We need a floor-standing 20-ton hydraulic shop press, pumped by hand, for small garages. They push bearings and bushes in and out and straighten the odd shaft, and today they hammer or send the job away. It has to give a real 20 tonnes (196 kN) and must never let anyone pump more than 20% past that. Work runs from flat parts up to 700 mm tall and 400 mm wide. I want at least 120 mm of travel, no more than 450 N on the handle at full load, and a tool that backs off by itself afterwards. Users must see how hard they're pushing, and any trade gauge with a G1/4 bottom connection has to fit.

It stands on concrete in damp, unheated garages. Leaving the handle aside, keep it within 800 mm wide, 650 mm deep and 1,650 mm high, because our carrier won't take it upright otherwise. I'd like it under 75 kg so two people can shift it. Count on five jobs a day, 250 days a year, for five years before anything needs replacing.

We'd make about 1,500 a year, and each should cost us no more than €600 to build. We're a steel fabrication and machine shop. At that volume there's no money for stamping or forging dies, and assembly is two people at a bench, so nothing that needs hand fitting.

The designer's answer:

## What 20 tonnes does to the frame

20,000 kg × 9.81 = 196 kN. Two posts take 98 kN each, and each of the four bed supports takes 49 kN. Five years of use is 5 × 250 × 5 = 6,250 pressings, mostly short ones.

Work of any height must be reachable, so the bed's steps have to be shorter than the travel.

## Main choices

| Question | Taken | Turned down | Why it loses |
|---|---|---|---|
| Frame | two posts, head and bed | C-frame | 200 mm of reach plus about 50 to the column's middle gives 196 kN × 0.25 m = 49 kN·m; a bed channel here sees 13.5 |
| Jack | upright, riding down with the tool | hung upside down | the pump draws oil at the base, which would then stand in air |
| Bore | 60 | 50 | 196,000 / 1,963 = 100 MPa, the whole scale of a 1,000 bar gauge |
| Plunger | 11 | 13 | 360 N × (13/11)² = 503 N at the handle |
| Pump | one speed | two speeds | a second plunger and valve set, against the €600 |
| Return | two springs | double-acting ram | more seals and a changeover valve, for a light lift |

## Posts, head and bed

Posts are UPE 80, 600 over their backs. A post's net section at a pin hole is 699 mm². The direct stress is 98,000 / 699 = 140 MPa, and the pin's offset of 9.8 mm adds about 152, so 292 MPa. S235 would yield; S355 lets this small section stand, which also saves mass.

Head and bed are UPN 100. In the head, 49 kN × 176 mm / 41,800 mm³ = 206 MPa at the edge of the head plate. A rib between the webs takes the ram's thrust into them.

A bare bed channel would bear 49 kN × 275 mm / 41,800 mm³ = 322 MPa before any twist. A 90 x 15 doubler on its back brings plain bending down to 224 MPa. It is 420 long, because bending falls off towards the pins. The two doublers leave a 53 mm slot for a shaft.

The bed rests on two loose 20 mm pins at seven levels, 127 apart. If the load comes down the bed's webs, a pin sees 49 kN × 9 mm / 785 mm³ = 560 MPa, so it is 42CrMo4, quenched and tempered. The two press plates share the load and span 83 mm: 98 kN × 83 / 4 / 6,330 mm³ = 321 MPa. Near the rating the work must lie on both. Someone will still use one, so they are wear steel, 20 mm thick: 196 kN × 83 / 4 / 6,330 mm³ = 642 MPa on one, where 15 mm would see 1,140, about its yield.

## Jack and pump

A 60 bore needs 69.3 MPa (693 bar). The handle's end is 514 mm from the link pin and the plunger 28 mm, so the hand force is 6,590 × 28 / 514 = 359 N before friction. Each 18.3 mm pump stroke moves the ram 0.61 mm.

The ram's saddle stands in a ring under the head, and the jack's body goes down with the carriage. A 1 mm bypass bleeds the oil off at 145 mm, before the piston meets the top nut at 150. A spring-loaded poppet opens at 108% of the rating; its screw is set on a test stand and sealed under a cap.

The handle is 42CrMo4: at 450 N its tube sees 206 N·m / 597 mm³ = 345 MPa at the socket, too close to S355's yield. Notches in its end lock it in the socket and also turn the release screw.

## Bringing the carriage back up

The springs are already stretched 81.5 mm at the top and pull 206 N each. Less 145 N of weight, that leaves about 265 N to push the oil back against seal drag, which I estimate at up to 250 N. At full stroke each pulls 585 N.

The nose passes right through the carriage bar to the jack plate, so the bar carries only springs and weight.

## Who makes what, and what it asks of the shape

| Pieces | Material | Process | Consequence |
|---|---|---|---|
| Posts, head and bed channels, doublers | S355 | sawn from stock, drilled as needed | holes clear of root radii; 1 mm shims take up rolling tolerance |
| Feet, spreader, carriage bar, guides | S235 | sawn or laser-cut, guides bent | stock sizes, 4 mm strip |
| Head, top, jack and post plates, rib | S355 | laser-cut, MIG-welded | room for the torch |
| Nose, bed pins | 42CrMo4 | bright bar, faced | chamfered ends |
| Jack base | ductile iron | sand-cast, machined | 2° draft; straight oil ways shut by balls and screws |
| Cylinder | 42CrMo4 | turned, honed | lead-in for the seal |
| Ram | C45 | turned, ground | relief for the wheel |
| Top nut, barrel | C45 | turned | thread and bore in line |
| Reservoir shell | DC01 | spun | generous shoulder, no press dies |
| Return springs | spring steel, SH wire | coiled, stress-relieved | a hook at each end |

Frame parts are powder-coated, the jack's outside is painted, and the bed pins and the gauge's riser and union are zinc-plated.

## Bought in

Gauge (1,000 bar, G1/4), balls, seals, set screws, spring pins, eye bolts and fasteners, all in standard sizes.

## Order of assembly

1. Weld and coat the posts, head, bed beams, carriage and spreader.
2. Fit balls and valves to the base, then cylinder, ram, shell and top nut, then pump and gauge.
3. Bolt the posts to spreader and feet; put in the pins and lower the bed.
4. Slide the carriage down between the posts and screw the jack on. The head must come after this, so it is bolted, not welded.
5. Bolt on the head with its shims, hook in the springs, lay on the press plates and lock in the handle.

## Check against the brief

| Target | Verdict |
|---|---|
| 196 kN | 2,827 mm² × 69.3 MPa gives it; frame to be tested |
| At most 20% over | valve set to open at 108%, to be proved on each jack; how far fast pumping drives the pressure past that is not shown and must be measured before release |
| Work 700 tall, 400 wide | met: 798 over the press plates, 487 between the guides |
| Travel 120 | met at the ram: 145; on work 700 tall only 47 of it is left (see below) |
| Handle 450 N | 359 N without friction; to be tested |
| Backs off by itself | to be tested |
| Users see the force | met, in bar: 693 on the dial is 20 tonnes |
| Any G1/4 gauge | missed: the 96 mm case chosen fits, but a 160 mm case would hit the jack; the pipe must bring the gauge out in front of jack, springs and head, by a route still to be worked out |
| 800 x 650 x 1,650 | met: 700 x 640 x 1,500 |
| 75 kg | missed: about 101 kg, some 60 of it in the channels and doublers. Will the buyer accept two loads, with the bed, its plates and pins (31 kg) unbolted from the other 70? The new gauge pipe will add to the 70, which must be weighed with it. |
| 6,250 pressings | to be tested; spring hooks estimated at 10,000 full strokes |
| Damp garage | frame coated or plated, but the ram and saddle are bare steel, and the pump's plunger and pins only blackened, so they need oiling; to be tested, and the ram chromed if it pits. The oil's grade for an unheated garage is still to be chosen |
| No hand fitting | nothing is filed to fit, but the head's shims are chosen post by post; the buyer must say whether that counts as fitting |
| €600 | not costed; stock sections, a one-speed pump and a bought gauge serve it, and no piece needs a stamping or forging die; to be costed before release |

Weak spots still open:

- **Posts:** beside the lower head bolt I estimate 364 MPa in a plain post, which at the rating already passes S355's 355 MPa locally. A 130 x 30 x 4 plate is therefore welded inside each flange there. It takes the net section from 762 to 862 mm² and the pull from 14.3 to 12.6 mm off its middle: 98,000 / 862 + 98,000 × 12.6 / 7,200 = 285 MPa, or 308 at the relief. That is an estimate too, so the first strain gauges go here and beside a pin hole.
- **Bed:** with twist I estimate 285 MPa at the rating, also to be measured.
- **Jack plate:** the nose's chamfered end presses on it with 196,000 / 616 = 318 MPa, or 344 at the relief, against S355's 355.
- **Return:** the springs have little in hand over the estimated seal drag. If the drag measures over 265 N, stronger springs must go in.
- **Travel on the work:** if the work is just too tall for one bed level, up to 127 mm goes on the approach and 18 mm is left, unless the user packs the work up. If the buyer's 120 mm counts from the work, which is to be asked, packing blocks must come with the press.
- **Speed:** closing a 40 mm gap takes about 65 strokes.
- **Tipping:** with the handle raised, the brief's 450 N at its end tips the press with about 251 N·m, against 101 × 9.81 × 0.32 = 317 N·m of its weight. This is why the feet are 640 mm long: on 550 it would be 270 against 272, on the point of tipping. The feet also have holes for M12 floor anchors, to be used for heavy work.

The model below still has the old gauge pipe, which must be redrawn before release; the mass waits for that weighing and the buyer's answer.

design.py (build123d, millimetres) builds the pieces and their assembly, and ends with product, the parts list, where each made piece names the folder of its shop programs. Its other words: bodies: what moves as one, the first standing still; joins: how the copies of a body hold; joints: a tree, each at 0 in the pose drawn; after: joints that move first; holds_by: the pair that keeps a setting, or hand, or load; stops: copies that meet at the end of a range; loops: pins that close a linkage; springs: their two ends; order: each copy with the way it comes from, and how far; show: about six seconds of the product at work; comes_out: pulls right out; slack: loose by nature, but captive; yearly: how many are made in a year; spec: the ratings, loads, sizes and flows of such a product; turn: leaves its place by turning. Part 1 of 2:

FILE: design.py
"""20-ton H-frame shop press with a bottle jack and a gauge."""

from math import acos, atan, cos, degrees, hypot, radians, sin, sqrt, tan

from build123d import *


# ---- Frame
HEIGHT, HALF_WIDTH = 1462, 300
# 196 kN stresses the posts to 290 MPa beside a hole, the bed to 285 (with its twist) and the head to 205; S355 yields at 355.
POST_W, POST_FLANGE, POST_WALL = 80, 50, 7  # EN 10365 UPE 80, drawn with an even wall of the same strength
BEAM_H, BEAM_FLANGE, BEAM_WALL = 100, 50, 8  # EN 10365 UPN 100, drawn with an even wall of the same strength
POST_ROOT = 14  # a post's web and root radius; holes and washers keep clear of them
POST_WEB = 4  # UPE 80's web; the spreader spans from one to the other
SEAT_W, SEAT_H, SEAT_R = 60, 60, 11  # a spreader tab's seat, milled flat to that web's thickness
SHIM = (80, 36, 1)  # a post is rolled to +-2, so it takes none to four of these in the welded head
POST_PLATE, POST_PLATE_DROP = (130, 30, 4), 20  # stiffens a post's flange at the head bolts; its middle lies so far below theirs
HEAD_L, HEAD_GAP, HEAD_BOLT_X, HEAD_BOLT_GAP = 590, POST_W + 2 * SHIM[2] + 0.4, HALF_WIDTH - POST_ROOT - 15, 45
M16_HOLE, M12_HOLE, M6_HOLE = 17.5, 13.5, 6.6
M16_WASHER, M12_WASHER, M6_WASHER = 3, 2.5, 1.6
HEAD_PLATE, PRESS_PLATE = (190, 180, 15), (95, 200, 20)
TOP_PLATE = (HEAD_PLATE[0], HEAD_GAP, 10)
HEAD_RIB = (HEAD_GAP, BEAM_H - TOP_PLATE[2], 20)  # takes the ram's thrust into the webs
RING_D, RING_WALL, RING_H = 66, 7, 16
RELIEF = 3  # a thread relief's width
STUD_X, STUD_D, STUD_H, STUD_AF, STUD_HEX_H = 55, 20, 38, 27, 19
STUD_THREAD, STUD_PITCH, STUD_SHANK, STUD_RELIEF, STUD_RELIEF_W = 8, 1.25, 11, 6, 2
PIN_D, PIN_L, PIN_HOLE = 20, 260, 22
LEVELS, LEVEL_PITCH, FIRST_LEVEL = 7, 127, 82
BED_L, BED_GAP, BED_BOLT_X = 616, POST_W + 3, 235
SPACER_D, SPACER_WALL = 25, 4
DOUBLER = (420, 90, 15)  # EN 10058 flat on the back of each bed channel, against bending and twist
FOOT_L, FOOT_LEG, FOOT_WALL, FOOT_SLANT = 640, 50, 3, 27
FOOT_BOLT_Y, FOOT_BOLT_Z = 18, 30
ANCHOR_X, ANCHOR_Y = 28, 275  # holes for M12 floor anchors
STRIP = 4  # guides, tabs, spreader, cheeks and links
SPREADER_W, SPREADER_Z = 55, 12
TAB_W, TAB_H, TAB_Z, TAB_BEVEL = 62, 40, 8, 60  # its bevelled ends clear the post's root radii

HEAD_Z = HEIGHT - BEAM_H / 2
HEAD_PLATE_Z = HEIGHT - BEAM_H - HEAD_PLATE[2]
HEAD_BOLT_ZS = (HEAD_Z - HEAD_BOLT_GAP / 2, HEAD_Z + HEAD_BOLT_GAP / 2)
LEVEL_ZS = [FIRST_LEVEL + k * LEVEL_PITCH for k in range(LEVELS)]
PIN_X, PIN_Z = HALF_WIDTH - POST_ROOT - PIN_HOLE / 2, LEVEL_ZS[-1] - (PIN_HOLE - PIN_D) / 2
BED_Z = PIN_Z + PIN_D / 2 + BEAM_H / 2
TAB_X = HALF_WIDTH - POST_WEB - STRIP

# ---- Carriage and return springs
JACK_H, STROKE = 235, 150
JACK_PLATE = (184, 140, 6)
BAR, BAR_WALL, BAR_CORNER, BAR_L = 45, 3, 5, 487
GUIDE_H, GUIDE_L, GUIDE_GAP, GUIDE_R = 40, 68, POST_W + 3.5, 4
NOSE_D, NOSE_L, NOSE_HOLE = 30, 97, 30.1
# The two springs pull 410 N at the top, against 145 N of jack, oil and carriage and up to 250 N of seal drag.
SPRING_X, SPRING_FREE = 193, 252
SPRING_D, SPRING_WIRE, SPRING_COILS = 38, 4.5, 44
ROD_D, ROD_L, ROD_Z = 12, POST_W - 1, HEIGHT - 13  # welded to one web; carries a spring's upper hook
EYE_D, EYE_HOLE, EYE_T, EYE_L, EYE_RISE = 14, 6, 7, 30, 17
NUT_ACCESS = 18

JACK_Z = HEAD_PLATE_Z - JACK_H
BAR_TOP = JACK_Z - JACK_PLATE[2]
EYE_Z = BAR_TOP + EYE_RISE
HOOK_LOW = EYE_Z + (EYE_HOLE - SPRING_WIRE) / 2
HOOK_HIGH = ROD_Z + (ROD_D + SPRING_WIRE) / 2

# ---- Jack; heights count from the underside of its base
# A bore of 60 gives 196 kN at 693 bar; the 11 plunger moves the ram 0.61 a stroke, with 360 N at the handle's end.
BORE, CYLINDER_D, CYLINDER_PITCH = 60, 78, 2
FLOOR_Z, DECK_Z, SPIGOT_Z, THREAD_Z, RECESS_D = 26, 38, 48, 31, 76
SOLE, SOLE_R, DRUM_D, DRAFT, CAST_R = (128, 140, 10), 12, 117, 2, 3
VALVE_BLOCK_W, VALVE_BLOCK_Y, VALVE_BLOCK_H = 54, 65, 32
PUMP_X, PUMP_BLOCK, PUMP_BLOCK_R, LUG_W, LUG_Y = 80, 36, 10, 23, 40
JACK_SCREWS, SPOT_D, SPOT_Z = [(-50, -56), (50, 56)], 16, 6
JACK_PLATE_HOLES = [(x, s * y) for x, y in JACK_SCREWS for s in (-1, 1)]  # so that the plate fits either way up
SHELL_D, SHELL_WALL, SHELL_TOP, SHELL_MOUTH, SHOULDER_H = 112, 2, 200.5, 78, 22
SPIGOT_D, SHELL_GROOVE_D, SHELL_SEAL_Z = 107.4, 103.2, 43  # O-ring 103 x 3
SHELL_LEAD_D, SHELL_LEAD_L = 109.8, 2.5  # the chamfer inside the shell's foot that leads that ring in
FILLER_D, FILLER_Z = 8, 166  # filled to here it holds 500 ml of oil, of which a full stroke takes 424
NUT_RING, PUMP_RING, GAUGE_RING = (78, 85, 1.5), (16, 20, 1.5), (5.2, 9.5, 1.5)  # sealing rings: bore, outside, thickness
CYLINDER_NOSE_D, CYLINDER_NOSE_L, NECK_D, NECK_PITCH, NECK_Z = 75, 6, 70, 1.5, 181.5
REBATE_D, REBATE_H = 66, 1.5  # O-ring 62 x 2 under the cylinder's foot, which the oil presses outward
SPANNER_D, SPANNER_DEPTH, SPANNER_Z = 6, 5, 175  # for a DIN 1810 B pin spanner; 100 Nm seats the cylinder
BYPASS_D, BYPASS_Z, BYPASS_MOUTH, BYPASS_STEP = 1, 179, 2, 5  # bleeds the oil off 5 short of the stop
RAM_D, RAM_L, PISTON_L, PISTON_PLAY, ROD_PLAY = 50, 199, 22, 0.08, 0.16
CUP_D, CUP_Z, CUP_H, CUP_GROOVE = 50, 7, 6, 7  # piston seal 50 x 60 x 6 in its groove
COLLAR_D, HOLLOW_D, HOLLOW_H = 58.5, 52, 4.5  # the collar under the seal lets oil by, to the lip and the bypass
ROD_RELIEF, ROD_RELIEF_W = 49.2, 2  # the grinding wheel runs out here
CUP_LIP, CUP_HEEL = 1, 0.6  # only the lip rubs, so that the springs can draw the ram back
SADDLE_THREAD, SADDLE_PITCH, SADDLE_SHANK, SADDLE_RELIEF, RAM_THREAD, RAM_DRILL = 24, 3, 40, 19.6, 46, 100
NUT_D, NUT_TOP, NUT_AF, NUT_HEX_H = 85, 217, 72, 8
SKIRT_D, SKIRT_Z = 77.6, 184
WIPER_D, WIPER_Z, GROOVE_3 = 55, 209, 4  # O-ring 49.5 x 3

STOP_Z = FLOOR_Z + PISTON_L + STROKE
CYLINDER_TOP = STOP_Z - 1
FLANGE_Z = SHELL_TOP + NUT_RING[2]
SADDLE_H = JACK_H - FLOOR_Z - RAM_L

# Valves and oil ways
BALL, BALL_POCKET, BALL_LIFT, WAY, WELL = 5, 9.5, 4.5, 3, 4
POINT = tan(radians(31))  # a drill point's length over its radius
BALL_RISE = WELL / 2 * POINT + sqrt(BALL ** 2 - WELL ** 2) / 2  # from the seat's apex to the ball's centre; it seals on the well's edge
PORT_Z, PORT_DRILL, PORT_THREAD_Z, BARREL_THREAD, BARREL_PITCH, BARREL_RELIEF = 21.5, 20.5, 23.8, 22, 1.5, 19.7
BARREL_NOSE = 5.5  # plain, so that the barrel's thread stays above the tap's lead
INLET_Y, SUCTION_Z, OUTLET_X, OUTLET_Y, DELIVERY_Z, TANK_R = -2.6, 8, 19, 5.8, 12.5, 45
GALLERY, GALLERY_SHIFT, GALLERY_BALL, PLUG_L, PLUG_THREAD, PLUG_DRILL = 5, 1.5, 6, 8, 10.5, 14.5  # an M8 set screw jams a ball on each gallery's mouth
CHAMBER_D, CHAMBER_Z, STRAINER_H = 16, 19.5, 5
BARREL_WAY_X = 3.2  # two ways into the barrel, so that the inlet ball can neither pass nor stop them
KEEPER_L, KEEPER_W, KEEPER_T, KEEPER_FINGER = 11, 9, 1.5, 3
VALVE_X, VALVE_Z, VALVE_WAY_Y, RETURN_Y = 13, 18, 19, 41.5
RELEASE_SEAT, RELEASE_BORE, RELEASE_THREAD_Y, RELEASE_RELIEF = 31, 7.5, 43.5, 8.4
GLAND_Y, GLAND_D, GLAND_GROOVE_Y, GLAND_GROOVE_D, GROOVE_15 = 56, 12, 59, 9.6, 2  # O-ring 9.5 x 1.5
GLAND_LEAD_D, GLAND_LEAD_ANGLE = 15, 60  # the countersink that leads that ring in
RELEASE_END, TOMMY_Y, TOMMY_D, TOMMY_L, RELEASE_TURN = 83, 78, 4, 26, 360
OVERLOAD_SEAT, OVERLOAD_BORE, THROAT, OVERLOAD_THREAD_Y = 24, 8.5, 1.5, 45.5
ADJUSTER_L, CAP_Y = 8, 65.5  # the overload screw is set on the test stand, then sealed in under a cap
POPPET_D, POPPET_NOSE, POPPET_COLLAR, POPPET_STEM_D, POPPET_STEM, POPPET_TIP = 7.6, 5, 2, 4.4, 8, 0.6
VALVE_SPRING_D, VALVE_WIRE, VALVE_COILS, VALVE_FITTED, VALVE_FREE = 8, 1.6, 6, 17, 20.2  # opens at 108 % of the rating
G14, G14_PITCH, G14_DRILL = 13.157, 1.337, 11.8  # ISO 228 G1/4
R14_GAUGE, R14_L, R14_TAPER, RC14_DRILL = 5, 8.7, 16, 11.5  # ISO 7 R1/4 in Rc1/4; the port is drawn without its taper
GAUGE_PORT_Z, GAUGE_PORT_X, GAUGE_WAY_X = 21, 46, 21

BARREL_Z = PORT_Z + PUMP_RING[2]
INLET_SEAT = BARREL_Z - BALL_LIFT - BALL / 2 - BALL_RISE
OUTLET_SEAT = FLOOR_Z - BALL_LIFT - BALL / 2 - BALL_RISE
KEEPER_X = OUTLET_X - KEEPER_L
RELEASE_TIP = RELEASE_SEAT + BALL_RISE + BALL / 2
POPPET_Y = OVERLOAD_SEAT + THROAT / 2 * POINT - (THROAT - POPPET_TIP) / 2 / tan(radians(30))
VALVE_SPRING_Y = POPPET_Y + POPPET_NOSE + POPPET_COLLAR
PUMP_FACE = PUMP_X + PUMP_BLOCK / 2
GALLERIES = [(INLET_Y - GALLERY_SHIFT, SUCTION_Z), (OUTLET_Y + GALLERY_SHIFT, DELIVERY_Z)]
GALLERY_BALL_X = PUMP_FACE - PLUG_DRILL + GALLERY / 2 * POINT + sqrt(GALLERY_BALL ** 2 - GALLERY ** 2) / 2

# Upright oil ways: x, y, diameter, height of the drill's tip
UPRIGHT_WAYS = [
    (TANK_R, INLET_Y, WELL, SUCTION_Z - 2),
    (PUMP_X, INLET_Y, BALL_POCKET, INLET_SEAT), (PUMP_X, INLET_Y, WELL, SUCTION_Z - 2),
    (PUMP_X, OUTLET_Y, WELL, DELIVERY_Z - 2),
    (OUTLET_X, OUTLET_Y, BALL_POCKET, OUTLET_SEAT), (OUTLET_X, OUTLET_Y, WELL, DELIVERY_Z - 2),
    (VALVE_X, -VALVE_WAY_Y, WELL, VALVE_Z - 4), (-VALVE_X, -VALVE_WAY_Y, WELL, VALVE_Z - 4),
    (VALVE_X, -RETURN_Y, WAY, VALVE_Z), (-VALVE_X, -RETURN_Y, WAY, VALVE_Z),
    (-GAUGE_WAY_X, 0, WELL, GAUGE_PORT_Z - 4),
    (KEEPER_X, OUTLET_Y, 3.3, FLOOR_Z - 12),
]
KEEPER_THREAD = 8

# Level ports: mouth, direction, steps as (diameter, depth of the drill's tip), thread as (diameter, pitch, depth)
PORTS = {
    "suction": ((PUMP_FACE, *GALLERIES[0]), (-1, 0, 0), [(6.8, PLUG_DRILL), (GALLERY, PUMP_FACE - TANK_R + 4)], (8, 1.25, PLUG_THREAD)),
    "delivery": ((PUMP_FACE, *GALLERIES[1]), (-1, 0, 0), [(6.8, PLUG_DRILL), (GALLERY, PUMP_FACE - OUTLET_X + 4)], (8, 1.25, PLUG_THREAD)),
    "release": ((VALVE_X, -VALVE_BLOCK_Y, VALVE_Z), (0, 1, 0),
                [(9, VALVE_BLOCK_Y - RELEASE_THREAD_Y + 4.5), (GLAND_D, VALVE_BLOCK_Y - GLAND_Y + GLAND_D / 2 * POINT),
                 (RELEASE_BORE, VALVE_BLOCK_Y - RELEASE_SEAT), (WELL, VALVE_BLOCK_Y - VALVE_WAY_Y + 1)], (10, 1, VALVE_BLOCK_Y - RELEASE_THREAD_Y)),
    "overload": ((-VALVE_X, -VALVE_BLOCK_Y, VALVE_Z), (0, 1, 0),
                 [(9, VALVE_BLOCK_Y - OVERLOAD_THREAD_Y + 4.5), (OVERLOAD_BORE, VALVE_BLOCK_Y - OVERLOAD_SEAT), (THROAT, VALVE_BLOCK_Y - VALVE_WAY_Y)],
                 (10, 1, VALVE_BLOCK_Y - OVERLOAD_THREAD_Y)),
    "gauge": ((-DRUM_D / 2, 0, GAUGE_PORT_Z), (1, 0, 0),
              [(RC14_DRILL, DRUM_D / 2 - GAUGE_PORT_X + 6), (WAY, DRUM_D / 2 - GAUGE_WAY_X + 1)], (G14, G14_PITCH, DRUM_D / 2 - GAUGE_PORT_X)),
}

# Pump and its lever
PLUNGER_D, PLUNGER_PLAY, PLUNGER_TIP_Z, PLUNGER_RELIEF, PLUNGER_HEAD_D, PLUNGER_TOP = 11, 0.04, 33, 10.4, 16, 100
PLUNGER_GROOVE_D, PLUNGER_GROOVE_Z, PLUNGER_GROOVE_W, BACKUP_T = 7.7, 37, 4, 1.2  # O-ring 7.5 x 2 and back-up ring
BARREL_D, BARREL_TOP, BARREL_AF, BARREL_HEX_Z, BARREL_HEX_H, BARREL_FLOOR, BARREL_MOUTH = 22, 82, 24, 41, 8, 31, 12.4
PIVOT_Z, ARM, DROOP, TUBE_RISE, TOE_Y, TOE_R = 92.5, 28, 20, 24, 25, 7
PIVOT_D, PIVOT_PLAY, PIVOT_HEAD, CLIP_D, CLIP_W, PIVOT_TAIL = 8, 0.06, (12, 2.5), 6, 0.75, 2.5  # DIN 6799 clip 6
CHEEK_X, CHEEK_EDGE, LINK_X, LINK_L, LINK_W, LINK_FOOT_Y = 8.3, 9, 12.5, 75, 17, 29
SOCKET_D, SOCKET_WALL, SOCKET_L, SOCKET_REAR = 27, 3, 68, 40
SOCKET_STOP, STOP_PIN_L, PIN_SPRING, PIN_END_PLAY = 8, 24, 0.1, 0.6  # spring pins hold the handle in its socket, and stop the socket at the barrel
HANDLE_D, HANDLE_WALL, HANDLE_L = 20, 3, 525
# Two L-notches in the handle's end lock it on the socket's pin with a twist, and make it the key for the release screw.
NOTCH_W, NOTCH_Z, NOTCH_LEG, TWIST = 5, 6.5, 4.2, 25

HANDLE_END = SOCKET_REAR - SOCKET_STOP - (TOMMY_D + PIN_SPRING) / 2 + NOTCH_Z + NOTCH_W / 2
HANDLE_IN = HANDLE_END + SOCKET_L - SOCKET_REAR
CHEEK_TOP = TUBE_RISE - sqrt((SOCKET_D / 2) ** 2 - CHEEK_X ** 2)
CHEEK_HOLES = [(0, 0), (ARM, 0), (TOE_Y, -ARM)]
LINK_TOP = (ARM * cos(radians(DROOP)), PIVOT_Z + ARM * sin(radians(DROOP)))
LINK_FOOT = (LINK_FOOT_Y, LINK_TOP[1] - sqrt(LINK_L ** 2 - (LINK_FOOT_Y - LINK_TOP[0]) ** 2))
LINK_GRIP, PLUNGER_GRIP = 2 * (LINK_X + STRIP) + PIN_END_PLAY, 2 * (CHEEK_X + STRIP) + PIN_END_PLAY
# The handle rises until the pin across the cheeks' toes meets the barrel.
RAISED = degrees(acos((BARREL_D + PIVOT_D + PIN_SPRING) / 2 / hypot(TOE_Y, ARM)) - atan(ARM / TOE_Y))
SWING = DROOP + RAISED
PUMP_STROKE = LINK_FOOT[1] + sqrt(LINK_L ** 2 - (LINK_FOOT_Y - ARM * cos(radians(RAISED))) ** 2) + ARM * sin(radians(RAISED)) - PIVOT_Z

# Carrying bail
BAIL_Z, BAIL_W, BAIL_T, BAIL_HOLE, BAIL_HANG, BAIL_PLAY = 172, 11, 2, 4.4, 45, 0.2
BOSS_D, BOSS_H, BAIL_PIN = 12, 4, 4
BAIL_R = SHELL_D / 2 + BOSS_H + BAIL_PLAY
BAIL_LEG = (SHELL_D / 2 + BAIL_W / 2 * sin(radians(BAIL_HANG))) / cos(radians(BAIL_HANG)) - BAIL_R

# Gauge and its fittings: R1/4 into the base, G1/4 in the union
GAUGE_X, GAUGE_Z, GAUGE_D, GAUGE_DEPTH, GAUGE_RIM, DIAL_D, DIAL_DEPTH = 112, 145, 96, 42, 2, 78, 10
GAUGE_SWEEP, GAUGE_TICKS, STEM_AF, STEM_THREAD = 270, 50, 14, 12
STEM_SPIGOT_D, STEM_SPIGOT_L = 5, 2  # EN 837 G1/4 B
ELBOW, ELBOW_NOSE, ELBOW_SHOULDER, ELBOW_END, ELBOW_SOCKET, ELBOW_WAY = 22, 51, 67, 126, 8, 6
ELBOW_SEAT, ELBOW_DRILL, RISER_THREAD, RISER_BORE = 13.2, 12, 14, 5.5
UNION_AF, UNION_Z, UNION_H = 27, 60, 24
UNION_RELIEF, UNION_THREAD = 13.6, 9.5  # both taps run out in a groove in the middle

R14_TIP = G14 - R14_GAUGE / R14_TAPER
R14_D = R14_TIP + R14_L / R14_TAPER
RISER_Z = GAUGE_PORT_Z + ELBOW / 2 - ELBOW_SOCKET
RISER_TOP = UNION_Z + 11
STEM_Z = RISER_TOP + GAUGE_RING[2]

UP = (Align.CENTER, Align.CENTER, Align.MIN)
DOWN = (Align.CENTER, Align.CENTER, Align.MAX)
CUT = Mode.SUBTRACT


def half_section(*corners):
    """Half section of a round piece about Z; a corner is (diameter, z) or (diameter, z, chamfer)."""
    with BuildSketch() as section:
        Polygon(*[(d / 2, z) for d, z, *_ in corners], align=None)
        for d, z, *size in corners:
            if size:
                chamfer(section.vertices().sort_by_distance((d / 2, z))[0], size[0])
    return Plane.XZ * section.sketch.face()


def drilling(at, along, d, tip):
    """The room that a twist drill leaves when its tip has gone so deep."""
    with BuildPart() as hole:
        revolve(half_section((0, 0), (d, 0), (d, tip - d / 2 * POINT), (0, tip)), Axis.Z)
    return Plane(at, z_dir=along) * hole.part


def channel(width, flange, wall):
    with BuildSketch() as section:
        Rectangle(width, flange, align=(Align.CENTER, Align.MIN))
        with Locations((0, wall)):
            Rectangle(width - 2 * wall, flange, align=(Align.CENTER, Align.MIN), mode=CUT)
    return section.sketch


def tube(d, bore, length):
    with BuildPart() as piece:
        Cylinder(d / 2, length, align=UP)
        if bore:
            Hole(bore / 2)
    return piece.part


def plate(size, corner, holes=(), d=0):
    with BuildPart() as piece:
        with BuildSketch():
            RectangleRounded(size[0], size[1], corner)
            if holes:
                with Locations(*holes):
                    Circle(d / 2, mode=CUT)
        extrude(amount=size[2])
    return piece.part


def beam(length, holes):
    """A channel along Z with bolt holes (x, z) in its web."""
    with BuildPart() as piece:
        extrude(channel(BEAM_H, BEAM_FLANGE, BEAM_WALL), length / 2, both=True)
        with BuildSketch(Plane.XZ):
            with Locations(*holes):
                Circle(M16_HOLE / 2)
        extrude(amount=-BEAM_WALL, mode=CUT)
    return piece.part


# ---- Frame

# Holes through both flanges: distance from the web's back, height, diameter
POST_HOLES = [(HALF_WIDTH - PIN_X, z, PIN_HOLE) for z in LEVEL_ZS] + [(HALF_WIDTH - HEAD_BOLT_X, z, M16_HOLE) for z in HEAD_BOLT_ZS]
HEAD_HOLES = [(a * HEAD_BOLT_GAP / 2, b * HEAD_BOLT_X) for a in (-1, 1) for b in (-1, 1)]
ANCHORS = [(ANCHOR_X, -ANCHOR_Y), (ANCHOR_X, ANCHOR_Y)]
BED_HOLES = [(0, -BED_BOLT_X), (0, BED_BOLT_X)]
FOOT_HOLES = [(-FOOT_BOLT_Y, FOOT_BOLT_Z), (FOOT_BOLT_Y, FOOT_BOLT_Z)]
TAB_HOLES = [(y, z - TAB_Z - TAB_H / 2) for y, z in FOOT_HOLES]

def make_post():
    with BuildPart() as post:
        extrude(channel(POST_W, POST_FLANGE, POST_WALL), HEIGHT)
        with BuildSketch(Plane.YZ):
            for y, z, d in POST_HOLES:
                with Locations((y, z)):
                    Circle(d / 2)
        extrude(amount=POST_W, both=True, mode=CUT)
        with BuildSketch(Plane.XZ):
            with Locations(*FOOT_HOLES):
                Circle(M12_HOLE / 2)
        extrude(amount=-POST_WALL, mode=CUT)
        with BuildSketch(Plane.XZ.offset(-POST_WEB)):
            RectangleRounded(SEAT_W, 2 * SEAT_H, SEAT_R)
        extrude(amount=POST_WEB - POST_WALL, mode=CUT)
    return post.part


def make_post_plate():
    return plate(POST_PLATE, 2, [(POST_PLATE_DROP + s * HEAD_BOLT_GAP / 2, 0) for s in (-1, 1)], M16_HOLE)


def make_head_channel():
    return beam(HEAD_L, HEAD_HOLES)


def make_bed_channel():
    return beam(BED_L, BED_HOLES)


def make_bed_doubler():
    with BuildPart() as doubler:
        Box(*DOUBLER, align=UP)
    return doubler.part


def make_head_plate():
    return plate(HEAD_PLATE, 2)


def make_top_plate():
    return plate(TOP_PLATE, 2, [(STUD_X, 0)], STUD_THREAD)

def make_head_shim():
    return plate(SHIM, 2, [(s * HEAD_BOLT_GAP / 2, 0) for s in (-1, 1)], M16_HOLE)


def make_head_rib():
    return plate(HEAD_RIB, 2)


def make_press_plate():
    return plate(PRESS_PLATE, 2)


def make_saddle_ring():
    return tube(RING_D, RING_D - 2 * RING_WALL, RING_H)


def make_spring_rod():
    return tube(ROD_D, 0, ROD_L)


def make_bed_spacer():
    return tube(SPACER_D, SPACER_D - 2 * SPACER_WALL, BED_GAP)


def make_top_stud():
    with BuildPart() as stud:
        revolve(half_section((0, -STUD_SHANK), (STUD_THREAD, -STUD_SHANK, 1), (STUD_THREAD, -STUD_RELIEF_W), (STUD_RELIEF, -STUD_RELIEF_W),
                             (STUD_RELIEF, 0), (STUD_D, 0), (STUD_D, STUD_H, 1), (0, STUD_H)), Axis.Z)
        with BuildSketch():
            RegularPolygon(STUD_AF / 2, 6, major_radius=False)
        extrude(amount=STUD_HEX_H)
    return stud.part


def make_bed_pin():
    with BuildPart() as pin:
        Cylinder(PIN_D / 2, PIN_L)
        chamfer(pin.edges().filter_by(GeomType.CIRCLE), 1.5)
    return pin.part


def make_foot():
    slant = FOOT_LEG * tan(radians(FOOT_SLANT))
    with BuildPart() as foot:
        with BuildSketch(Plane.YZ):
            Polygon((-FOOT_L / 2, 0), (FOOT_L / 2, 0), (FOOT_L / 2 - slant, FOOT_LEG), (slant - FOOT_L / 2, FOOT_LEG), align=None)
            with Locations(*FOOT_HOLES):
                Circle(M12_HOLE / 2, mode=CUT)
        extrude(amount=FOOT_LEG)
        with Locations((FOOT_WALL, 0, FOOT_WALL)):
            Box(FOOT_LEG, FOOT_L, FOOT_LEG, align=(Align.MIN, Align.CENTER, Align.MIN), mode=CUT)
        with Locations(*ANCHORS):
            Hole(M12_HOLE / 2)
    return foot.part


def make_spreader():
    with BuildPart() as spreader:
        Box(2 * TAB_X, SPREADER_W, STRIP)
    return spreader.part


def make_spreader_tab():
    with BuildPart() as tab:
        with BuildSketch(Plane.XZ):
            Trapezoid(TAB_W, STRIP, 90 - TAB_BEVEL, align=(Align.CENTER, Align.MIN))
        extrude(amount=TAB_H / 2, both=True)
        with Locations(*TAB_HOLES):
            Hole(M12_HOLE / 2)
    return tab.part


# ---- Carriage

def make_carriage_bar():
    with BuildPart() as bar:
        with BuildSketch(Plane.YZ):
            RectangleRounded(BAR, BAR, BAR_CORNER)
            RectangleRounded(BAR - 2 * BAR_WALL, BAR - 2 * BAR_WALL, BAR_CORNER - BAR_WALL, mode=CUT)
        extrude(amount=BAR_L / 2, both=True)
        Hole(NOSE_HOLE / 2)
        with Locations((-SPRING_X, 0), (SPRING_X, 0)):
            Cylinder(3, BAR, align=UP, mode=CUT)  # M6
            Cylinder(NUT_ACCESS / 2, BAR, align=DOWN, mode=CUT)
    return bar.part


def make_guide():
    with BuildPart() as guide:
        with BuildSketch() as section:
            add(channel(GUIDE_GAP + 2 * STRIP, GUIDE_L, STRIP))
            fillet(section.vertices().group_by(Axis.Y)[1], GUIDE_R)
            fillet(section.vertices().group_by(Axis.Y)[0], GUIDE_R + STRIP)
        extrude(amount=GUIDE_H / 2, both=True)
    return guide.part


def make_jack_plate():
    return plate(JACK_PLATE, 4, JACK_PLATE_HOLES, 6)  # M6


def make_nose():
    with BuildPart() as nose:
        Cylinder(NOSE_D / 2, NOSE_L, align=DOWN)
        chamfer(nose.edges().filter_by(GeomType.CIRCLE), 1)
    return nose.part


def make_return_spring():
    """Drawn as the room that coil and hooks take, with the rod through its upper end"""
    with BuildPart() as spring:
        add(tube(SPRING_D, SPRING_D - 2 * SPRING_WIRE, HOOK_HIGH - HOOK_LOW))
        with Locations(Plane.XZ * Pos(0, ROD_Z - HOOK_LOW)):
            Hole(ROD_D / 2)
    return spring.part


# ---- Jack

def base_casting(deck=DECK_Z):
    """The base's cast faces, drawn up from the sole."""
    with BuildPart() as body:
        with BuildSketch() as plan:
            Circle(DRUM_D / 2)
            Rectangle(PUMP_FACE, PUMP_BLOCK, align=(Align.MIN, Align.CENTER))
            with Locations((PUMP_X, LUG_Y / 2)):
                Rectangle(LUG_W, LUG_Y)
            fillet([v for v in plan.vertices() if v.Y > 1], CAST_R)
            fillet([v for v in plan.vertices() if v.Y < -1], PUMP_BLOCK_R)
        extrude(amount=deck, taper=DRAFT)
        with BuildSketch(mode=Mode.PRIVATE) as block:
            with Locations((0, -VALVE_BLOCK_Y / 2)):
                RectangleRounded(VALVE_BLOCK_W, VALVE_BLOCK_Y, 6)
        with BuildSketch(mode=Mode.PRIVATE) as sole:
            RectangleRounded(SOLE[0], SOLE[1], SOLE_R)
        for outline, height, edge, root in ((block, VALVE_BLOCK_H, CAST_R, CAST_R), (sole, SOLE[2], 1.5, 2.2)):
            before, pad = body.part, extrude(outline.sketch, height, taper=DRAFT, mode=Mode.PRIVATE)
            pad = pad.fillet(edge, pad.edges().group_by(Axis.Z)[-1])
            add(pad)
            fillet([e for e in new_edges(before, pad, combined=body.part) if e.center().Z > 1], root)
    return body.part


def make_jack_base():
    low, high = SHELL_SEAL_Z - GROOVE_3 / 2, SHELL_SEAL_Z + GROOVE_3 / 2
    with BuildPart() as base:
        add(base_casting())
        revolve(half_section((0, DECK_Z), (SPIGOT_D, DECK_Z), (SPIGOT_D, low), (SHELL_GROOVE_D, low), (SHELL_GROOVE_D, high),
                             (SPIGOT_D, high), (SPIGOT_D, SPIGOT_Z, 1), (0, SPIGOT_Z)), Axis.Z)
        revolve(half_section((0, FLOOR_Z), (RECESS_D, FLOOR_Z), (RECESS_D, THREAD_Z), (CYLINDER_D, THREAD_Z),
                             (CYLINDER_D, SPIGOT_Z), (0, SPIGOT_Z)), Axis.Z, mode=CUT)
        with Locations((PUMP_X, 0, DECK_Z)):
            CounterBoreHole(PORT_DRILL / 2, BARREL_THREAD / 2, DECK_Z - PORT_THREAD_Z, DECK_Z - PORT_Z)
            Hole(CHAMBER_D / 2, DECK_Z - CHAMBER_Z)
        with Locations(*[(x, y, SOLE[2]) for x, y in JACK_SCREWS]):
            CounterBoreHole(M6_HOLE / 2, SPOT_D / 2, SOLE[2] - SPOT_Z)
        with Locations((KEEPER_X, OUTLET_Y, FLOOR_Z)):
            Hole(2, KEEPER_THREAD)
        with Locations(Plane.YZ * Pos(*LINK_FOOT, PUMP_X)):
            Cylinder(PIVOT_D / 2, LUG_W, mode=CUT)
        for x, y, d, tip in UPRIGHT_WAYS:
            add(drilling((x, y, SPIGOT_Z), (0, 0, -1), d, SPIGOT_Z - tip), mode=CUT)
        for mouth, along, steps, (thread, _, depth) in PORTS.values():
            for d, tip in steps:
                add(drilling(mouth, along, d, tip), mode=CUT)
            with Locations(Plane(mouth, z_dir=along)):
                Cylinder(thread / 2, depth, align=UP, mode=CUT)
        with Locations(Plane(PORTS["release"][0], z_dir=FRONT)):
            CounterSinkHole(GLAND_D / 2, GLAND_LEAD_D / 2, VALVE_BLOCK_Y - GLAND_Y, GLAND_LEAD_ANGLE)
    return base.part


def make_cylinder():
    top, neck = CYLINDER_TOP - FLOOR_Z, NECK_Z - FLOOR_Z
    with BuildPart() as cylinder:
        revolve(half_section((BORE, REBATE_H), (REBATE_D, REBATE_H), (REBATE_D, 0), (CYLINDER_NOSE_D, 0), (CYLINDER_NOSE_D, CYLINDER_NOSE_L),
                             (CYLINDER_D, CYLINDER_NOSE_L + 1.5), (CYLINDER_D, neck, 0.5), (NECK_D, neck), (NECK_D, top, 1),
                             (BORE + 2, top), (BORE, top - 3)), Axis.Z)
        with Locations(Plane.YZ * Pos(0, BYPASS_Z - FLOOR_Z)):
            Cylinder(BYPASS_D / 2, CYLINDER_D, align=UP, mode=CUT)
        add(drilling((CYLINDER_D / 2, 0, BYPASS_Z - FLOOR_Z), (-1, 0, 0), BYPASS_MOUTH, BYPASS_STEP), mode=CUT)
        add(drilling((-CYLINDER_D / 2, 0, SPANNER_Z - FLOOR_Z), (1, 0, 0), SPANNER_D, SPANNER_DEPTH), mode=CUT)
    return cylinder.part


def make_shell():
    top, shoulder = SHELL_TOP - DECK_Z, (SHELL_D - NUT_D) / 2
    with BuildPart() as shell:
        with BuildSketch(Plane.XZ):
            for wall, mode in ((0, Mode.ADD), (SHELL_WALL, CUT)):
                with BuildLine():
                    arc = EllipticalCenterArc((NUT_D / 2, top - SHOULDER_H), shoulder - wall, SHOULDER_H - wall, arc_size=90)
                    Polyline(arc @ 1, (SHELL_MOUTH / 2, top - wall), (SHELL_MOUTH / 2, 0), (SHELL_D / 2 - wall, 0), arc @ 0)
                make_face(mode=mode)
        revolve(axis=Axis.Z)
        Cone(SHELL_LEAD_D / 2, SHELL_D / 2 - SHELL_WALL, SHELL_LEAD_L, align=UP, mode=CUT)
        with Locations(Plane.XZ * Pos(0, FILLER_Z - DECK_Z)):
            Cylinder(FILLER_D / 2, SHELL_D, align=DOWN, mode=CUT)
    return shell.part


def make_top_nut():
    stop, flange, top, wiper = (z - SKIRT_Z for z in (STOP_Z, FLANGE_Z, NUT_TOP, WIPER_Z))
    with BuildPart() as nut:
        revolve(half_section((NECK_D, 0), (SKIRT_D, 0, 0.5), (SKIRT_D, flange), (NUT_D, flange), (NUT_D, top - NUT_HEX_H, 1.5),
                             (RAM_D, top - NUT_HEX_H), (RAM_D, stop, 1), (NECK_D, stop)), Axis.Z)
        with BuildSketch(Plane.XY.offset(top - NUT_HEX_H)):
            RegularPolygon(NUT_AF / 2, 6, major_radius=False)
            Circle(NUT_D / 2 - 1.5, mode=Mode.INTERSECT)
            Circle(RAM_D / 2, mode=CUT)
        extrude(amount=NUT_HEX_H)
        with Locations((0, 0, wiper)):
            Cylinder(WIPER_D / 2, GROOVE_3, mode=CUT)
    return nut.part


def make_nut_seal():
    return make_ring(*NUT_RING)


def make_ram():
    piston, rod = BORE - PISTON_PLAY, RAM_D - ROD_PLAY
    with BuildPart() as ram:
        revolve(half_section((0, HOLLOW_H), (HOLLOW_D, HOLLOW_H), (HOLLOW_D, 0), (COLLAR_D, 0, 1), (COLLAR_D, CUP_Z), (CUP_D, CUP_Z),
                             (CUP_D, CUP_Z + CUP_GROOVE), (piston, CUP_Z + CUP_GROOVE), (piston, PISTON_L, 0.5), (ROD_RELIEF, PISTON_L),
                             (ROD_RELIEF, PISTON_L + ROD_RELIEF_W), (rod, PISTON_L + ROD_RELIEF_W),
                             (rod, RAM_L - 3), (rod - 2, RAM_L), (0, RAM_L)), Axis.Z)
        with Locations((0, 0, RAM_L)):
            Hole(SADDLE_THREAD / 2, RAM_THREAD)
        add(drilling((0, 0, RAM_L), (0, 0, -1), SADDLE_THREAD - SADDLE_PITCH, RAM_DRILL), mode=CUT)
    return ram.part


def make_saddle():
    """Run into the ram by hand, down to its shoulder: it lies out of reach in its ring, so it doesn't serve as an extension screw"""
    with BuildPart() as saddle:
        revolve(half_section((0, -SADDLE_SHANK), (SADDLE_THREAD, -SADDLE_SHANK, 2), (SADDLE_THREAD, -2 * RELIEF), (SADDLE_RELIEF, -2 * RELIEF),
                             (SADDLE_RELIEF, 0), (RAM_D, 0), (RAM_D, SADDLE_H, 1), (0, SADDLE_H)), Axis.Z)
    return saddle.part


def make_barrel():
    low, top = BARREL_HEX_Z - BARREL_Z, BARREL_TOP - BARREL_Z
    with BuildPart() as barrel:
        with BuildSketch(Plane.XY.offset(low)):
            RegularPolygon(BARREL_AF / 2, 6, major_radius=False)
        extrude(amount=BARREL_HEX_H)
        revolve(half_section((0, 0), (PUMP_RING[1], 0), (PUMP_RING[1], BARREL_NOSE), (BARREL_THREAD, BARREL_NOSE + 1), (BARREL_THREAD, low - RELIEF),
                             (BARREL_RELIEF, low - RELIEF), (BARREL_RELIEF, low), (BARREL_D, low), (BARREL_D, top, 0.5), (0, top)), Axis.Z)
        revolve(half_section((0, top), (BARREL_MOUTH, top), (0, top - BARREL_MOUTH / 2 / tan(radians(30)))), Axis.Z, mode=CUT)
        add(drilling((0, 0, top), (0, 0, -1), PLUNGER_D, BARREL_TOP - BARREL_FLOOR + PLUNGER_D / 2 * POINT), mode=CUT)
        with Locations((-BARREL_WAY_X, 0), (BARREL_WAY_X, 0)):
            Cylinder(WELL / 2, BARREL_FLOOR - BARREL_Z, align=UP, mode=CUT)
    return barrel.part


def make_plunger():
    """Its origin is on the pin's axis."""
    d = PLUNGER_D - PLUNGER_PLAY
    tip, groove, head, top = (z - PIVOT_Z for z in (PLUNGER_TIP_Z, PLUNGER_GROOVE_Z, BARREL_TOP, PLUNGER_TOP))
    with BuildPart() as plunger:
        revolve(half_section((0, tip), (d, tip, 0.5), (d, groove), (PLUNGER_GROOVE_D, groove), (PLUNGER_GROOVE_D, groove + PLUNGER_GROOVE_W),
                             (d, groove + PLUNGER_GROOVE_W), (d, head - 2), (PLUNGER_RELIEF, head - 2), (PLUNGER_RELIEF, head),
                             (PLUNGER_HEAD_D, head), (PLUNGER_HEAD_D, top, 2), (0, top)), Axis.Z)
        with Locations(Plane.YZ):
            Hole(PIVOT_D / 2)
    return plunger.part


def make_socket_tube():
    with BuildPart() as socket:
        add(tube(SOCKET_D, SOCKET_D - 2 * SOCKET_WALL, SOCKET_L))
        with Locations(Plane.YZ * Pos(0, SOCKET_STOP)):
            Hole(TOMMY_D / 2)
    return socket.part


def make_handle():
    bore = HANDLE_D - 2 * HANDLE_WALL
    with BuildPart() as handle:
        revolve(half_section((bore, 0, 0.5), (HANDLE_D, 0, 1), (HANDLE_D, HANDLE_L, 1), (bore, HANDLE_L, 0.5)), Axis.Z)
        for side in (Plane.YZ, Plane.YZ.rotated((0, 0, 180))):
            with BuildSketch(side):
                SlotCenterPoint((0, 0), (0, NOTCH_Z), NOTCH_W)
                SlotCenterPoint((NOTCH_LEG / 2, NOTCH_Z), (NOTCH_LEG, NOTCH_Z), NOTCH_W)
            extrude(amount=HANDLE_D, mode=CUT)
    return handle.part


def make_cheek():
    """Plunger pin at the origin, link pin at ARM; the toe under that carries the stop pin."""
    with BuildPart() as cheek:
        with BuildSketch() as side:
            Polygon((-CHEEK_EDGE, CHEEK_TOP), (-CHEEK_EDGE, -CHEEK_EDGE), (TOE_Y - TOE_R, -CHEEK_EDGE), (TOE_Y - TOE_R, -ARM), (TOE_Y + TOE_R, -ARM),
                    (TOE_Y + TOE_R, -2 * CHEEK_EDGE), (ARM + CHEEK_EDGE, -CHEEK_EDGE), (ARM + CHEEK_EDGE, CHEEK_TOP), align=None)
            fillet([v for v in side.vertices() if -ARM + 1 < v.Y < 0], CHEEK_EDGE - 1)
            with Locations((TOE_Y, -ARM)):
                Circle(TOE_R)
            with Locations(*CHEEK_HOLES):
                Circle(PIVOT_D / 2, mode=CUT)
        extrude(amount=STRIP)
    return cheek.part


def make_link():
    with BuildPart() as link:
        with BuildSketch():
            SlotCenterToCenter(LINK_L, LINK_W)
            with GridLocations(LINK_L, 0, 2, 1):
                Circle(PIVOT_D / 2, mode=CUT)
        extrude(amount=STRIP)
    return link.part

def pivot_pin(grip):
    d, (head_d, head_h) = PIVOT_D - PIVOT_PLAY, PIVOT_HEAD
    end = -grip - CLIP_W - PIVOT_TAIL
    with BuildPart() as pin:
        revolve(half_section((0, end), (d, end, 0.5), (d, -grip - CLIP_W), (CLIP_D, -grip - CLIP_W), (CLIP_D, -grip), (d, -grip),
                             (d, 0), (head_d, 0), (head_d, head_h), (0, head_h)), Axis.Z)
    return pin.part


def make_link_pin():
    return pivot_pin(LINK_GRIP)


def make_plunger_pin():
    return pivot_pin(PLUNGER_GRIP)


def make_release_screw():
    """Z counts from the jack's axis, as the port's sizes do."""
    land, groove = GLAND_D - 0.1, GLAND_GROOVE_Y
    with BuildPart() as screw:
        revolve(half_section((0, RELEASE_TIP), (5, RELEASE_TIP, 0.5), (5, RELEASE_THREAD_Y + 1.5), (10, RELEASE_THREAD_Y + 1.5, 0.7), (10, GLAND_Y - 1),
                             (RELEASE_RELIEF, GLAND_Y - 1), (RELEASE_RELIEF, GLAND_Y + 1), (land, GLAND_Y + 1), (land, groove), (GLAND_GROOVE_D, groove),
                             (GLAND_GROOVE_D, groove + GROOVE_15), (land, groove + GROOVE_15), (land, RELEASE_END, 1), (0, RELEASE_END)), Axis.Z)
        with Locations(Plane.YZ * Pos(0, TOMMY_Y)):
            Hole(TOMMY_D / 2)
    return screw.part


def make_poppet():
    cone, collar = (POPPET_STEM_D - POPPET_TIP) / 2 / tan(radians(30)), POPPET_NOSE + POPPET_COLLAR
    with BuildPart() as poppet:
        revolve(half_section((0, 0), (POPPET_TIP, 0), (POPPET_STEM_D, cone), (POPPET_STEM_D, POPPET_NOSE), (POPPET_D, POPPET_NOSE), (POPPET_D, collar),
                             (POPPET_STEM_D, collar), (POPPET_STEM_D, collar + POPPET_STEM), (0, collar + POPPET_STEM)), Axis.Z)
    return poppet.part

def make_overload_spring():
    return tube(VALVE_SPRING_D, VALVE_SPRING_D - 2 * VALVE_WIRE, VALVE_FITTED)


def make_ball_keeper():
    with BuildPart() as keeper:
        with BuildSketch():
            Circle(KEEPER_W / 2)
            SlotCenterPoint((KEEPER_L / 2, 0), (KEEPER_L + 1, 0), KEEPER_FINGER)
            Circle(4.3 / 2, mode=CUT)
        extrude(amount=KEEPER_T)
    return keeper.part


def make_bail():
    """It swings about X."""
    with BuildPart() as bail:
        with BuildSketch():
            with Locations((0, BAIL_LEG)):
                for r, mode in ((BAIL_R + BAIL_T, Mode.ADD), (BAIL_R, CUT)):
                    SlotCenterPoint((0, -BAIL_R), (0, 0), 2 * r, mode=mode)
        extrude(amount=BAIL_W / 2, both=True)
        with BuildSketch(Plane.YZ):
            SlotCenterPoint((BAIL_R, 0), (0, 0), BAIL_W)
            Circle(BAIL_HOLE / 2, mode=CUT)
        extrude(amount=SHELL_D, both=True, mode=Mode.INTERSECT)
    return bail.part


def make_bail_boss():
    return tube(BOSS_D, BAIL_PIN, BOSS_H)


def make_elbow():
    """Z counts from the jack's axis; the riser's seat looks along +X."""
    with BuildPart() as elbow:
        with Locations((0, 0, ELBOW_SHOULDER)):
            Box(ELBOW, ELBOW, ELBOW_END - ELBOW_SHOULDER, align=UP)
        revolve(half_section((0, ELBOW_NOSE), (R14_TIP, ELBOW_NOSE, 1), (R14_D, ELBOW_NOSE + R14_L), (R14_D, ELBOW_SHOULDER), (0, ELBOW_SHOULDER)), Axis.Z)
        add(drilling((0, 0, ELBOW_NOSE), (0, 0, 1), ELBOW_WAY, GAUGE_X - ELBOW_NOSE), mode=CUT)
        add(drilling((ELBOW / 2, 0, GAUGE_X), (-1, 0, 0), ELBOW_SEAT, ELBOW_DRILL), mode=CUT)
    return elbow.part


def make_riser():
    top = RISER_TOP - RISER_Z
    with BuildPart() as riser:
        revolve(half_section((RISER_BORE, 0), (G14, 0), (G14, top, 1), (RISER_BORE, top)), Axis.Z)
    return riser.part


def make_union():
    """Left-hand below and right-hand above, so that it draws the gauge onto its washer without turning it."""
    corners = UNION_AF / cos(radians(30))
    with BuildPart() as union:
        with BuildSketch():
            RegularPolygon(UNION_AF / 2, 6, major_radius=False)
        extrude(amount=UNION_H)
        revolve(half_section((G14, 0), (corners, 0, 2), (corners, UNION_H, 2), (G14, UNION_H)), Axis.Z, mode=Mode.INTERSECT)
        with Locations((0, 0, UNION_H / 2)):
            Cylinder(UNION_RELIEF / 2, UNION_H - 2 * UNION_THREAD, mode=CUT)
    return union.part


# ---- Bought parts

def make_hex_bolt(d, length, af, head):
    with BuildPart() as bolt:
        add(make_hex_nut(0, af, head))
        revolve(half_section((0, -length), (d, -length, 0.6), (d, 0), (0, 0)), Axis.Z)
    return bolt.part


def make_hex_nut(d, af, height):
    corners = af / cos(radians(30))
    with BuildPart() as nut:
        with BuildSketch():
            RegularPolygon(af / 2, 6, major_radius=False)
        extrude(amount=height)
        revolve(half_section((d, 0), (corners + 0.1, 0, af / 14), (corners + 0.1, height, af / 14), (d, height)), Axis.Z, mode=Mode.INTERSECT)
    return nut.part


def make_socket_screw(d, length, key, head_d=0, head=0):
    with BuildPart() as screw:
        revolve(half_section((0, -length), (d, -length, d / 12), (d, 0), (0, 0)), Axis.Z)
        if head:
            Cylinder(head_d / 2, head, align=UP)
        with BuildSketch(Plane.XY.offset(head)):
            RegularPolygon(key / 2, 6, major_radius=False)
        extrude(amount=-0.55 * (head or d), mode=CUT)
    return screw.part


def make_ring(bore, d, thickness):
    return tube(d, bore, thickness)


def make_o_ring(bore, cord):
    with BuildPart() as ring:
        Torus((bore + cord) / 2, cord / 2)
    return ring.part


def make_ball(d):
    with BuildPart() as ball:
        Sphere(d / 2)
    return ball.part


def make_spring_pin(d, length):
    """Slotted pin along X, as it presses in its hole; drawn without its slot"""
    return Plane.YZ.offset(-length / 2) * tube(d + PIN_SPRING, 0.6 * d, length)


def make_clip():
    with BuildPart() as clip:
        with BuildSketch():
            Circle(6)
            Circle(CLIP_D / 2, mode=CUT)
            Rectangle(12, 5.3, align=(Align.MIN, Align.CENTER), mode=CUT)
        extrude(amount=0.7)
    return clip.part


def make_piston_seal():
    """U-cup, its lip standing over the bore until fitted; drawn as one with its anti-extrusion ring"""
    with BuildPart() as cup:
        revolve(half_section((CUP_D, 0), (CUP_D + 3, 0), (CUP_D + 5, 3), (BORE - 2, 0), (BORE + CUP_LIP, 0),
                             (BORE - CUP_HEEL, 1), (BORE - CUP_HEEL, CUP_H), (CUP_D, CUP_H)), Axis.Z)
    return cup.part


def make_backup_ring():
    with BuildPart() as ring:
        add(make_ring(PLUNGER_GROOVE_D, PLUNGER_D, BACKUP_T))
        Box(PLUNGER_D, 0.1, 3 * BACKUP_T, align=(Align.MIN, Align.CENTER, Align.CENTER), mode=CUT)
    return ring.part


def make_strainer():
    """A gauze thimble pushed into the suction way, drawn without its gauze"""
    shank, barb = WELL + 0.14, WELL - 0.2
    with BuildPart() as strainer:
        revolve(half_section((3.2, -STRAINER_H), (barb, -STRAINER_H), (shank, -4), (shank, -3), (barb, -3), (shank, -2), (shank, 0),
                             (6, 0), (6, STRAINER_H), (3.2, STRAINER_H)), Axis.Z)
    return strainer.part


def make_filler_plug():
    with BuildPart() as plug:
        revolve(half_section((0, 3), (13, 3, 1), (13, 0), (FILLER_D + 1, 0), (FILLER_D + 1, -2.4), (FILLER_D + 2.2, -2.4), (6, -6), (0, -6)), Axis.Z)
    return plug.part


def make_bail_pin():
    """Three raised grooves hold it in its boss; drawn without them"""
    with BuildPart() as pin:
        revolve(half_section((0, -6), (BAIL_PIN, -6, 0.4), (BAIL_PIN, 0), (7.2, 0), (7.2, 2.4, 1.5), (0, 2.4)), Axis.Z)
    return pin.part


def make_eye_bolt():
    with BuildPart() as bolt:
        Sphere(EYE_D / 2)
        Box(EYE_T, EYE_D, EYE_D, mode=Mode.INTERSECT)
        Cylinder(3, EYE_L, align=DOWN)
        with Locations(Plane.YZ):
            Hole(EYE_HOLE / 2)
    return bolt.part


def make_gauge_case():
    """Z points at the reader, from the stem's axis; the scale is engraved."""
    front = GAUGE_DEPTH / 2
    with BuildPart() as case:
        Cylinder(GAUGE_D / 2, GAUGE_DEPTH)
        fillet(case.edges().filter_by(GeomType.CIRCLE), 1.5)
        with Locations((0, 0, front)):
            Hole(GAUGE_D / 2 - GAUGE_RIM - 1, DIAL_DEPTH)
        with Locations((0, 0, front - 1)):
            Cylinder(GAUGE_D / 2 - GAUGE_RIM, DIAL_DEPTH - 1, align=DOWN, mode=CUT)
        with BuildSketch(Plane.XY.offset(front - DIAL_DEPTH)):
            for count, length in ((GAUGE_TICKS, 4), (5, 8)):
                with PolarLocations(DIAL_D / 2 - 3, count + 1, 90 - GAUGE_SWEEP / 2, GAUGE_SWEEP, endpoint=True):
                    Rectangle(length, 0.8, align=(Align.MAX, Align.CENTER))
        extrude(amount=-0.4, mode=CUT)
        with Locations((0, 0, front - DIAL_DEPTH)):
            Hole(1.55, 6)
        with Locations((0, -GAUGE_D / 2, 0)):
            Box(STEM_AF, 8, STEM_AF, mode=CUT)
        with PolarLocations(GAUGE_D / 2, 3, 90):
            Cylinder(2.5, 3, rotation=(0, 90, 0))  # case screws
    return case.part


def make_gauge_bezel():
    rim = GAUGE_D - 2 * GAUGE_RIM
    with BuildPart() as bezel:
        revolve(half_section((DIAL_D, 0), (rim, 0), (rim, DIAL_DEPTH - 3), (rim - 5, DIAL_DEPTH - 3), (DIAL_D, 1)), Axis.Z)
    return bezel.part


def make_gauge_pointer():
    with BuildPart() as pointer:
        with BuildSketch(Plane.XY.offset(2)):
            Polygon((-14, -4), (-3, -1.5), (34, -0.5), (34, 0.5), (-3, 1.5), (-14, 4), align=None)
            Circle(3.5)
        extrude(amount=0.8)
        with Locations((0, 0, 2)):
            Cylinder(1.5, 8, align=DOWN)
    return pointer.part


def make_gauge_stem():
    with BuildPart() as stem:
        Cylinder(G14 / 2, STEM_THREAD + 1, align=UP)
        with Locations((0, 0, STEM_THREAD + 1)):
            Box(STEM_AF, STEM_AF, GAUGE_Z - GAUGE_D / 2 + 4 - STEM_Z - STEM_THREAD - 1, align=UP)
        Cylinder(STEM_SPIGOT_D / 2, STEM_SPIGOT_L, align=DOWN)
        Hole(WAY / 2, STEM_THREAD)
    return stem.part


def facing(at, way, turn=0):
    """A place whose Z points the given way."""
    return Plane(at, x_dir=(0, 0, 1) if way[2] == 0 else (1, 0, 0), z_dir=way).location * Rot(0, 0, turn)


def in_jack(x, y, z):
    return (x, y, JACK_Z + z)


SIDES = (-1, 1)
X, Y, Z, FRONT, LEFT, BELOW = (1, 0, 0), (0, 1, 0), (0, 0, 1), (0, -1, 0), (-1, 0, 0), (0, 0, -1)
HEAD_BOLTS = [(a * HEAD_BOLT_X, b, z) for b in SIDES for a in SIDES for z in HEAD_BOLT_ZS]
FOOT_BOLTS = [(a, y, z) for a in SIDES for y, z in FOOT_HOLES]
PIVOT = in_jack(PUMP_X, 0, PIVOT_Z)
LINK_PINS = [in_jack(PUMP_X, *LINK_FOOT), in_jack(PUMP_X, *LINK_TOP)]
DIAL = in_jack(-GAUGE_X, DIAL_DEPTH - GAUGE_DEPTH / 2, GAUGE_Z)
INLET_BALL = in_jack(PUMP_X, INLET_Y, INLET_SEAT + BALL_RISE)
OUTLET_BALL = in_jack(OUTLET_X, OUTLET_Y, OUTLET_SEAT + BALL_RISE)
RELEASE_BALL = in_jack(VALVE_X, -RELEASE_SEAT - BALL_RISE, VALVE_Z)
HANDLE_WAY = (0, -cos(radians(DROOP)), -sin(radians(DROOP)))
HANDLE_SEAT = tuple((Location(PIVOT, (DROOP, 0, 0)) * Pos(0, HANDLE_END, TUBE_RISE)).position)

if __name__ == "__main__":
    post, head_channel, bed_channel, foot, tab = make_post(), make_head_channel(), make_bed_channel(), make_foot(), make_spreader_tab()
    head_bolt, bed_bolt, foot_bolt = make_hex_bolt(16, 40, 24, 10), make_hex_bolt(16, 120, 24, 10), make_hex_bolt(12, 30, 18, 7.5)
    nut16, nut12, nut6 = make_hex_nut(16, 24, 14.8), make_hex_nut(12, 18, 10.8), make_hex_nut(6, 10, 5.2)
    washer16, washer12, washer6 = make_ring(17, 30, M16_WASHER), make_ring(13, 24, M12_WASHER), make_ring(6.4, 12, M6_WASHER)
    cheek, link, link_pin, clip, ball = make_cheek(), make_link(), make_link_pin(), make_clip(), make_ball(BALL)
    jack = Pos(0, 0, JACK_Z)
    socket = Location(PIVOT, (DROOP, 0, 0))
    links = Location((Vector(LINK_PINS[0]) + LINK_PINS[1]) / 2, (degrees(acos((LINK_TOP[0] - LINK_FOOT[0]) / LINK_L)), 0, 0))
    release, overload = facing(in_jack(VALVE_X, 0, VALVE_Z), FRONT, 90), facing(in_jack(-VALVE_X, 0, VALVE_Z), FRONT)
    dial = facing(DIAL, FRONT, -90)
    assembly = Compound(children=[
        *[Location((s * HALF_WIDTH, 0, 0), (0, 0, s * 90)) * post for s in SIDES],  # Post
        *[facing((a * HEAD_BOLT_X, b * (POST_W / 2 - POST_WALL), HEAD_Z - POST_PLATE_DROP), (0, -b, 0)) * make_post_plate() for a in SIDES for b in SIDES],  # Post plate
        *[Location((s * HALF_WIDTH, 0, 0), (0, 0, 90 - s * 90)) * foot for s in SIDES],  # Foot
        Pos(0, 0, SPREADER_Z + STRIP / 2) * make_spreader(),  # Spreader-1
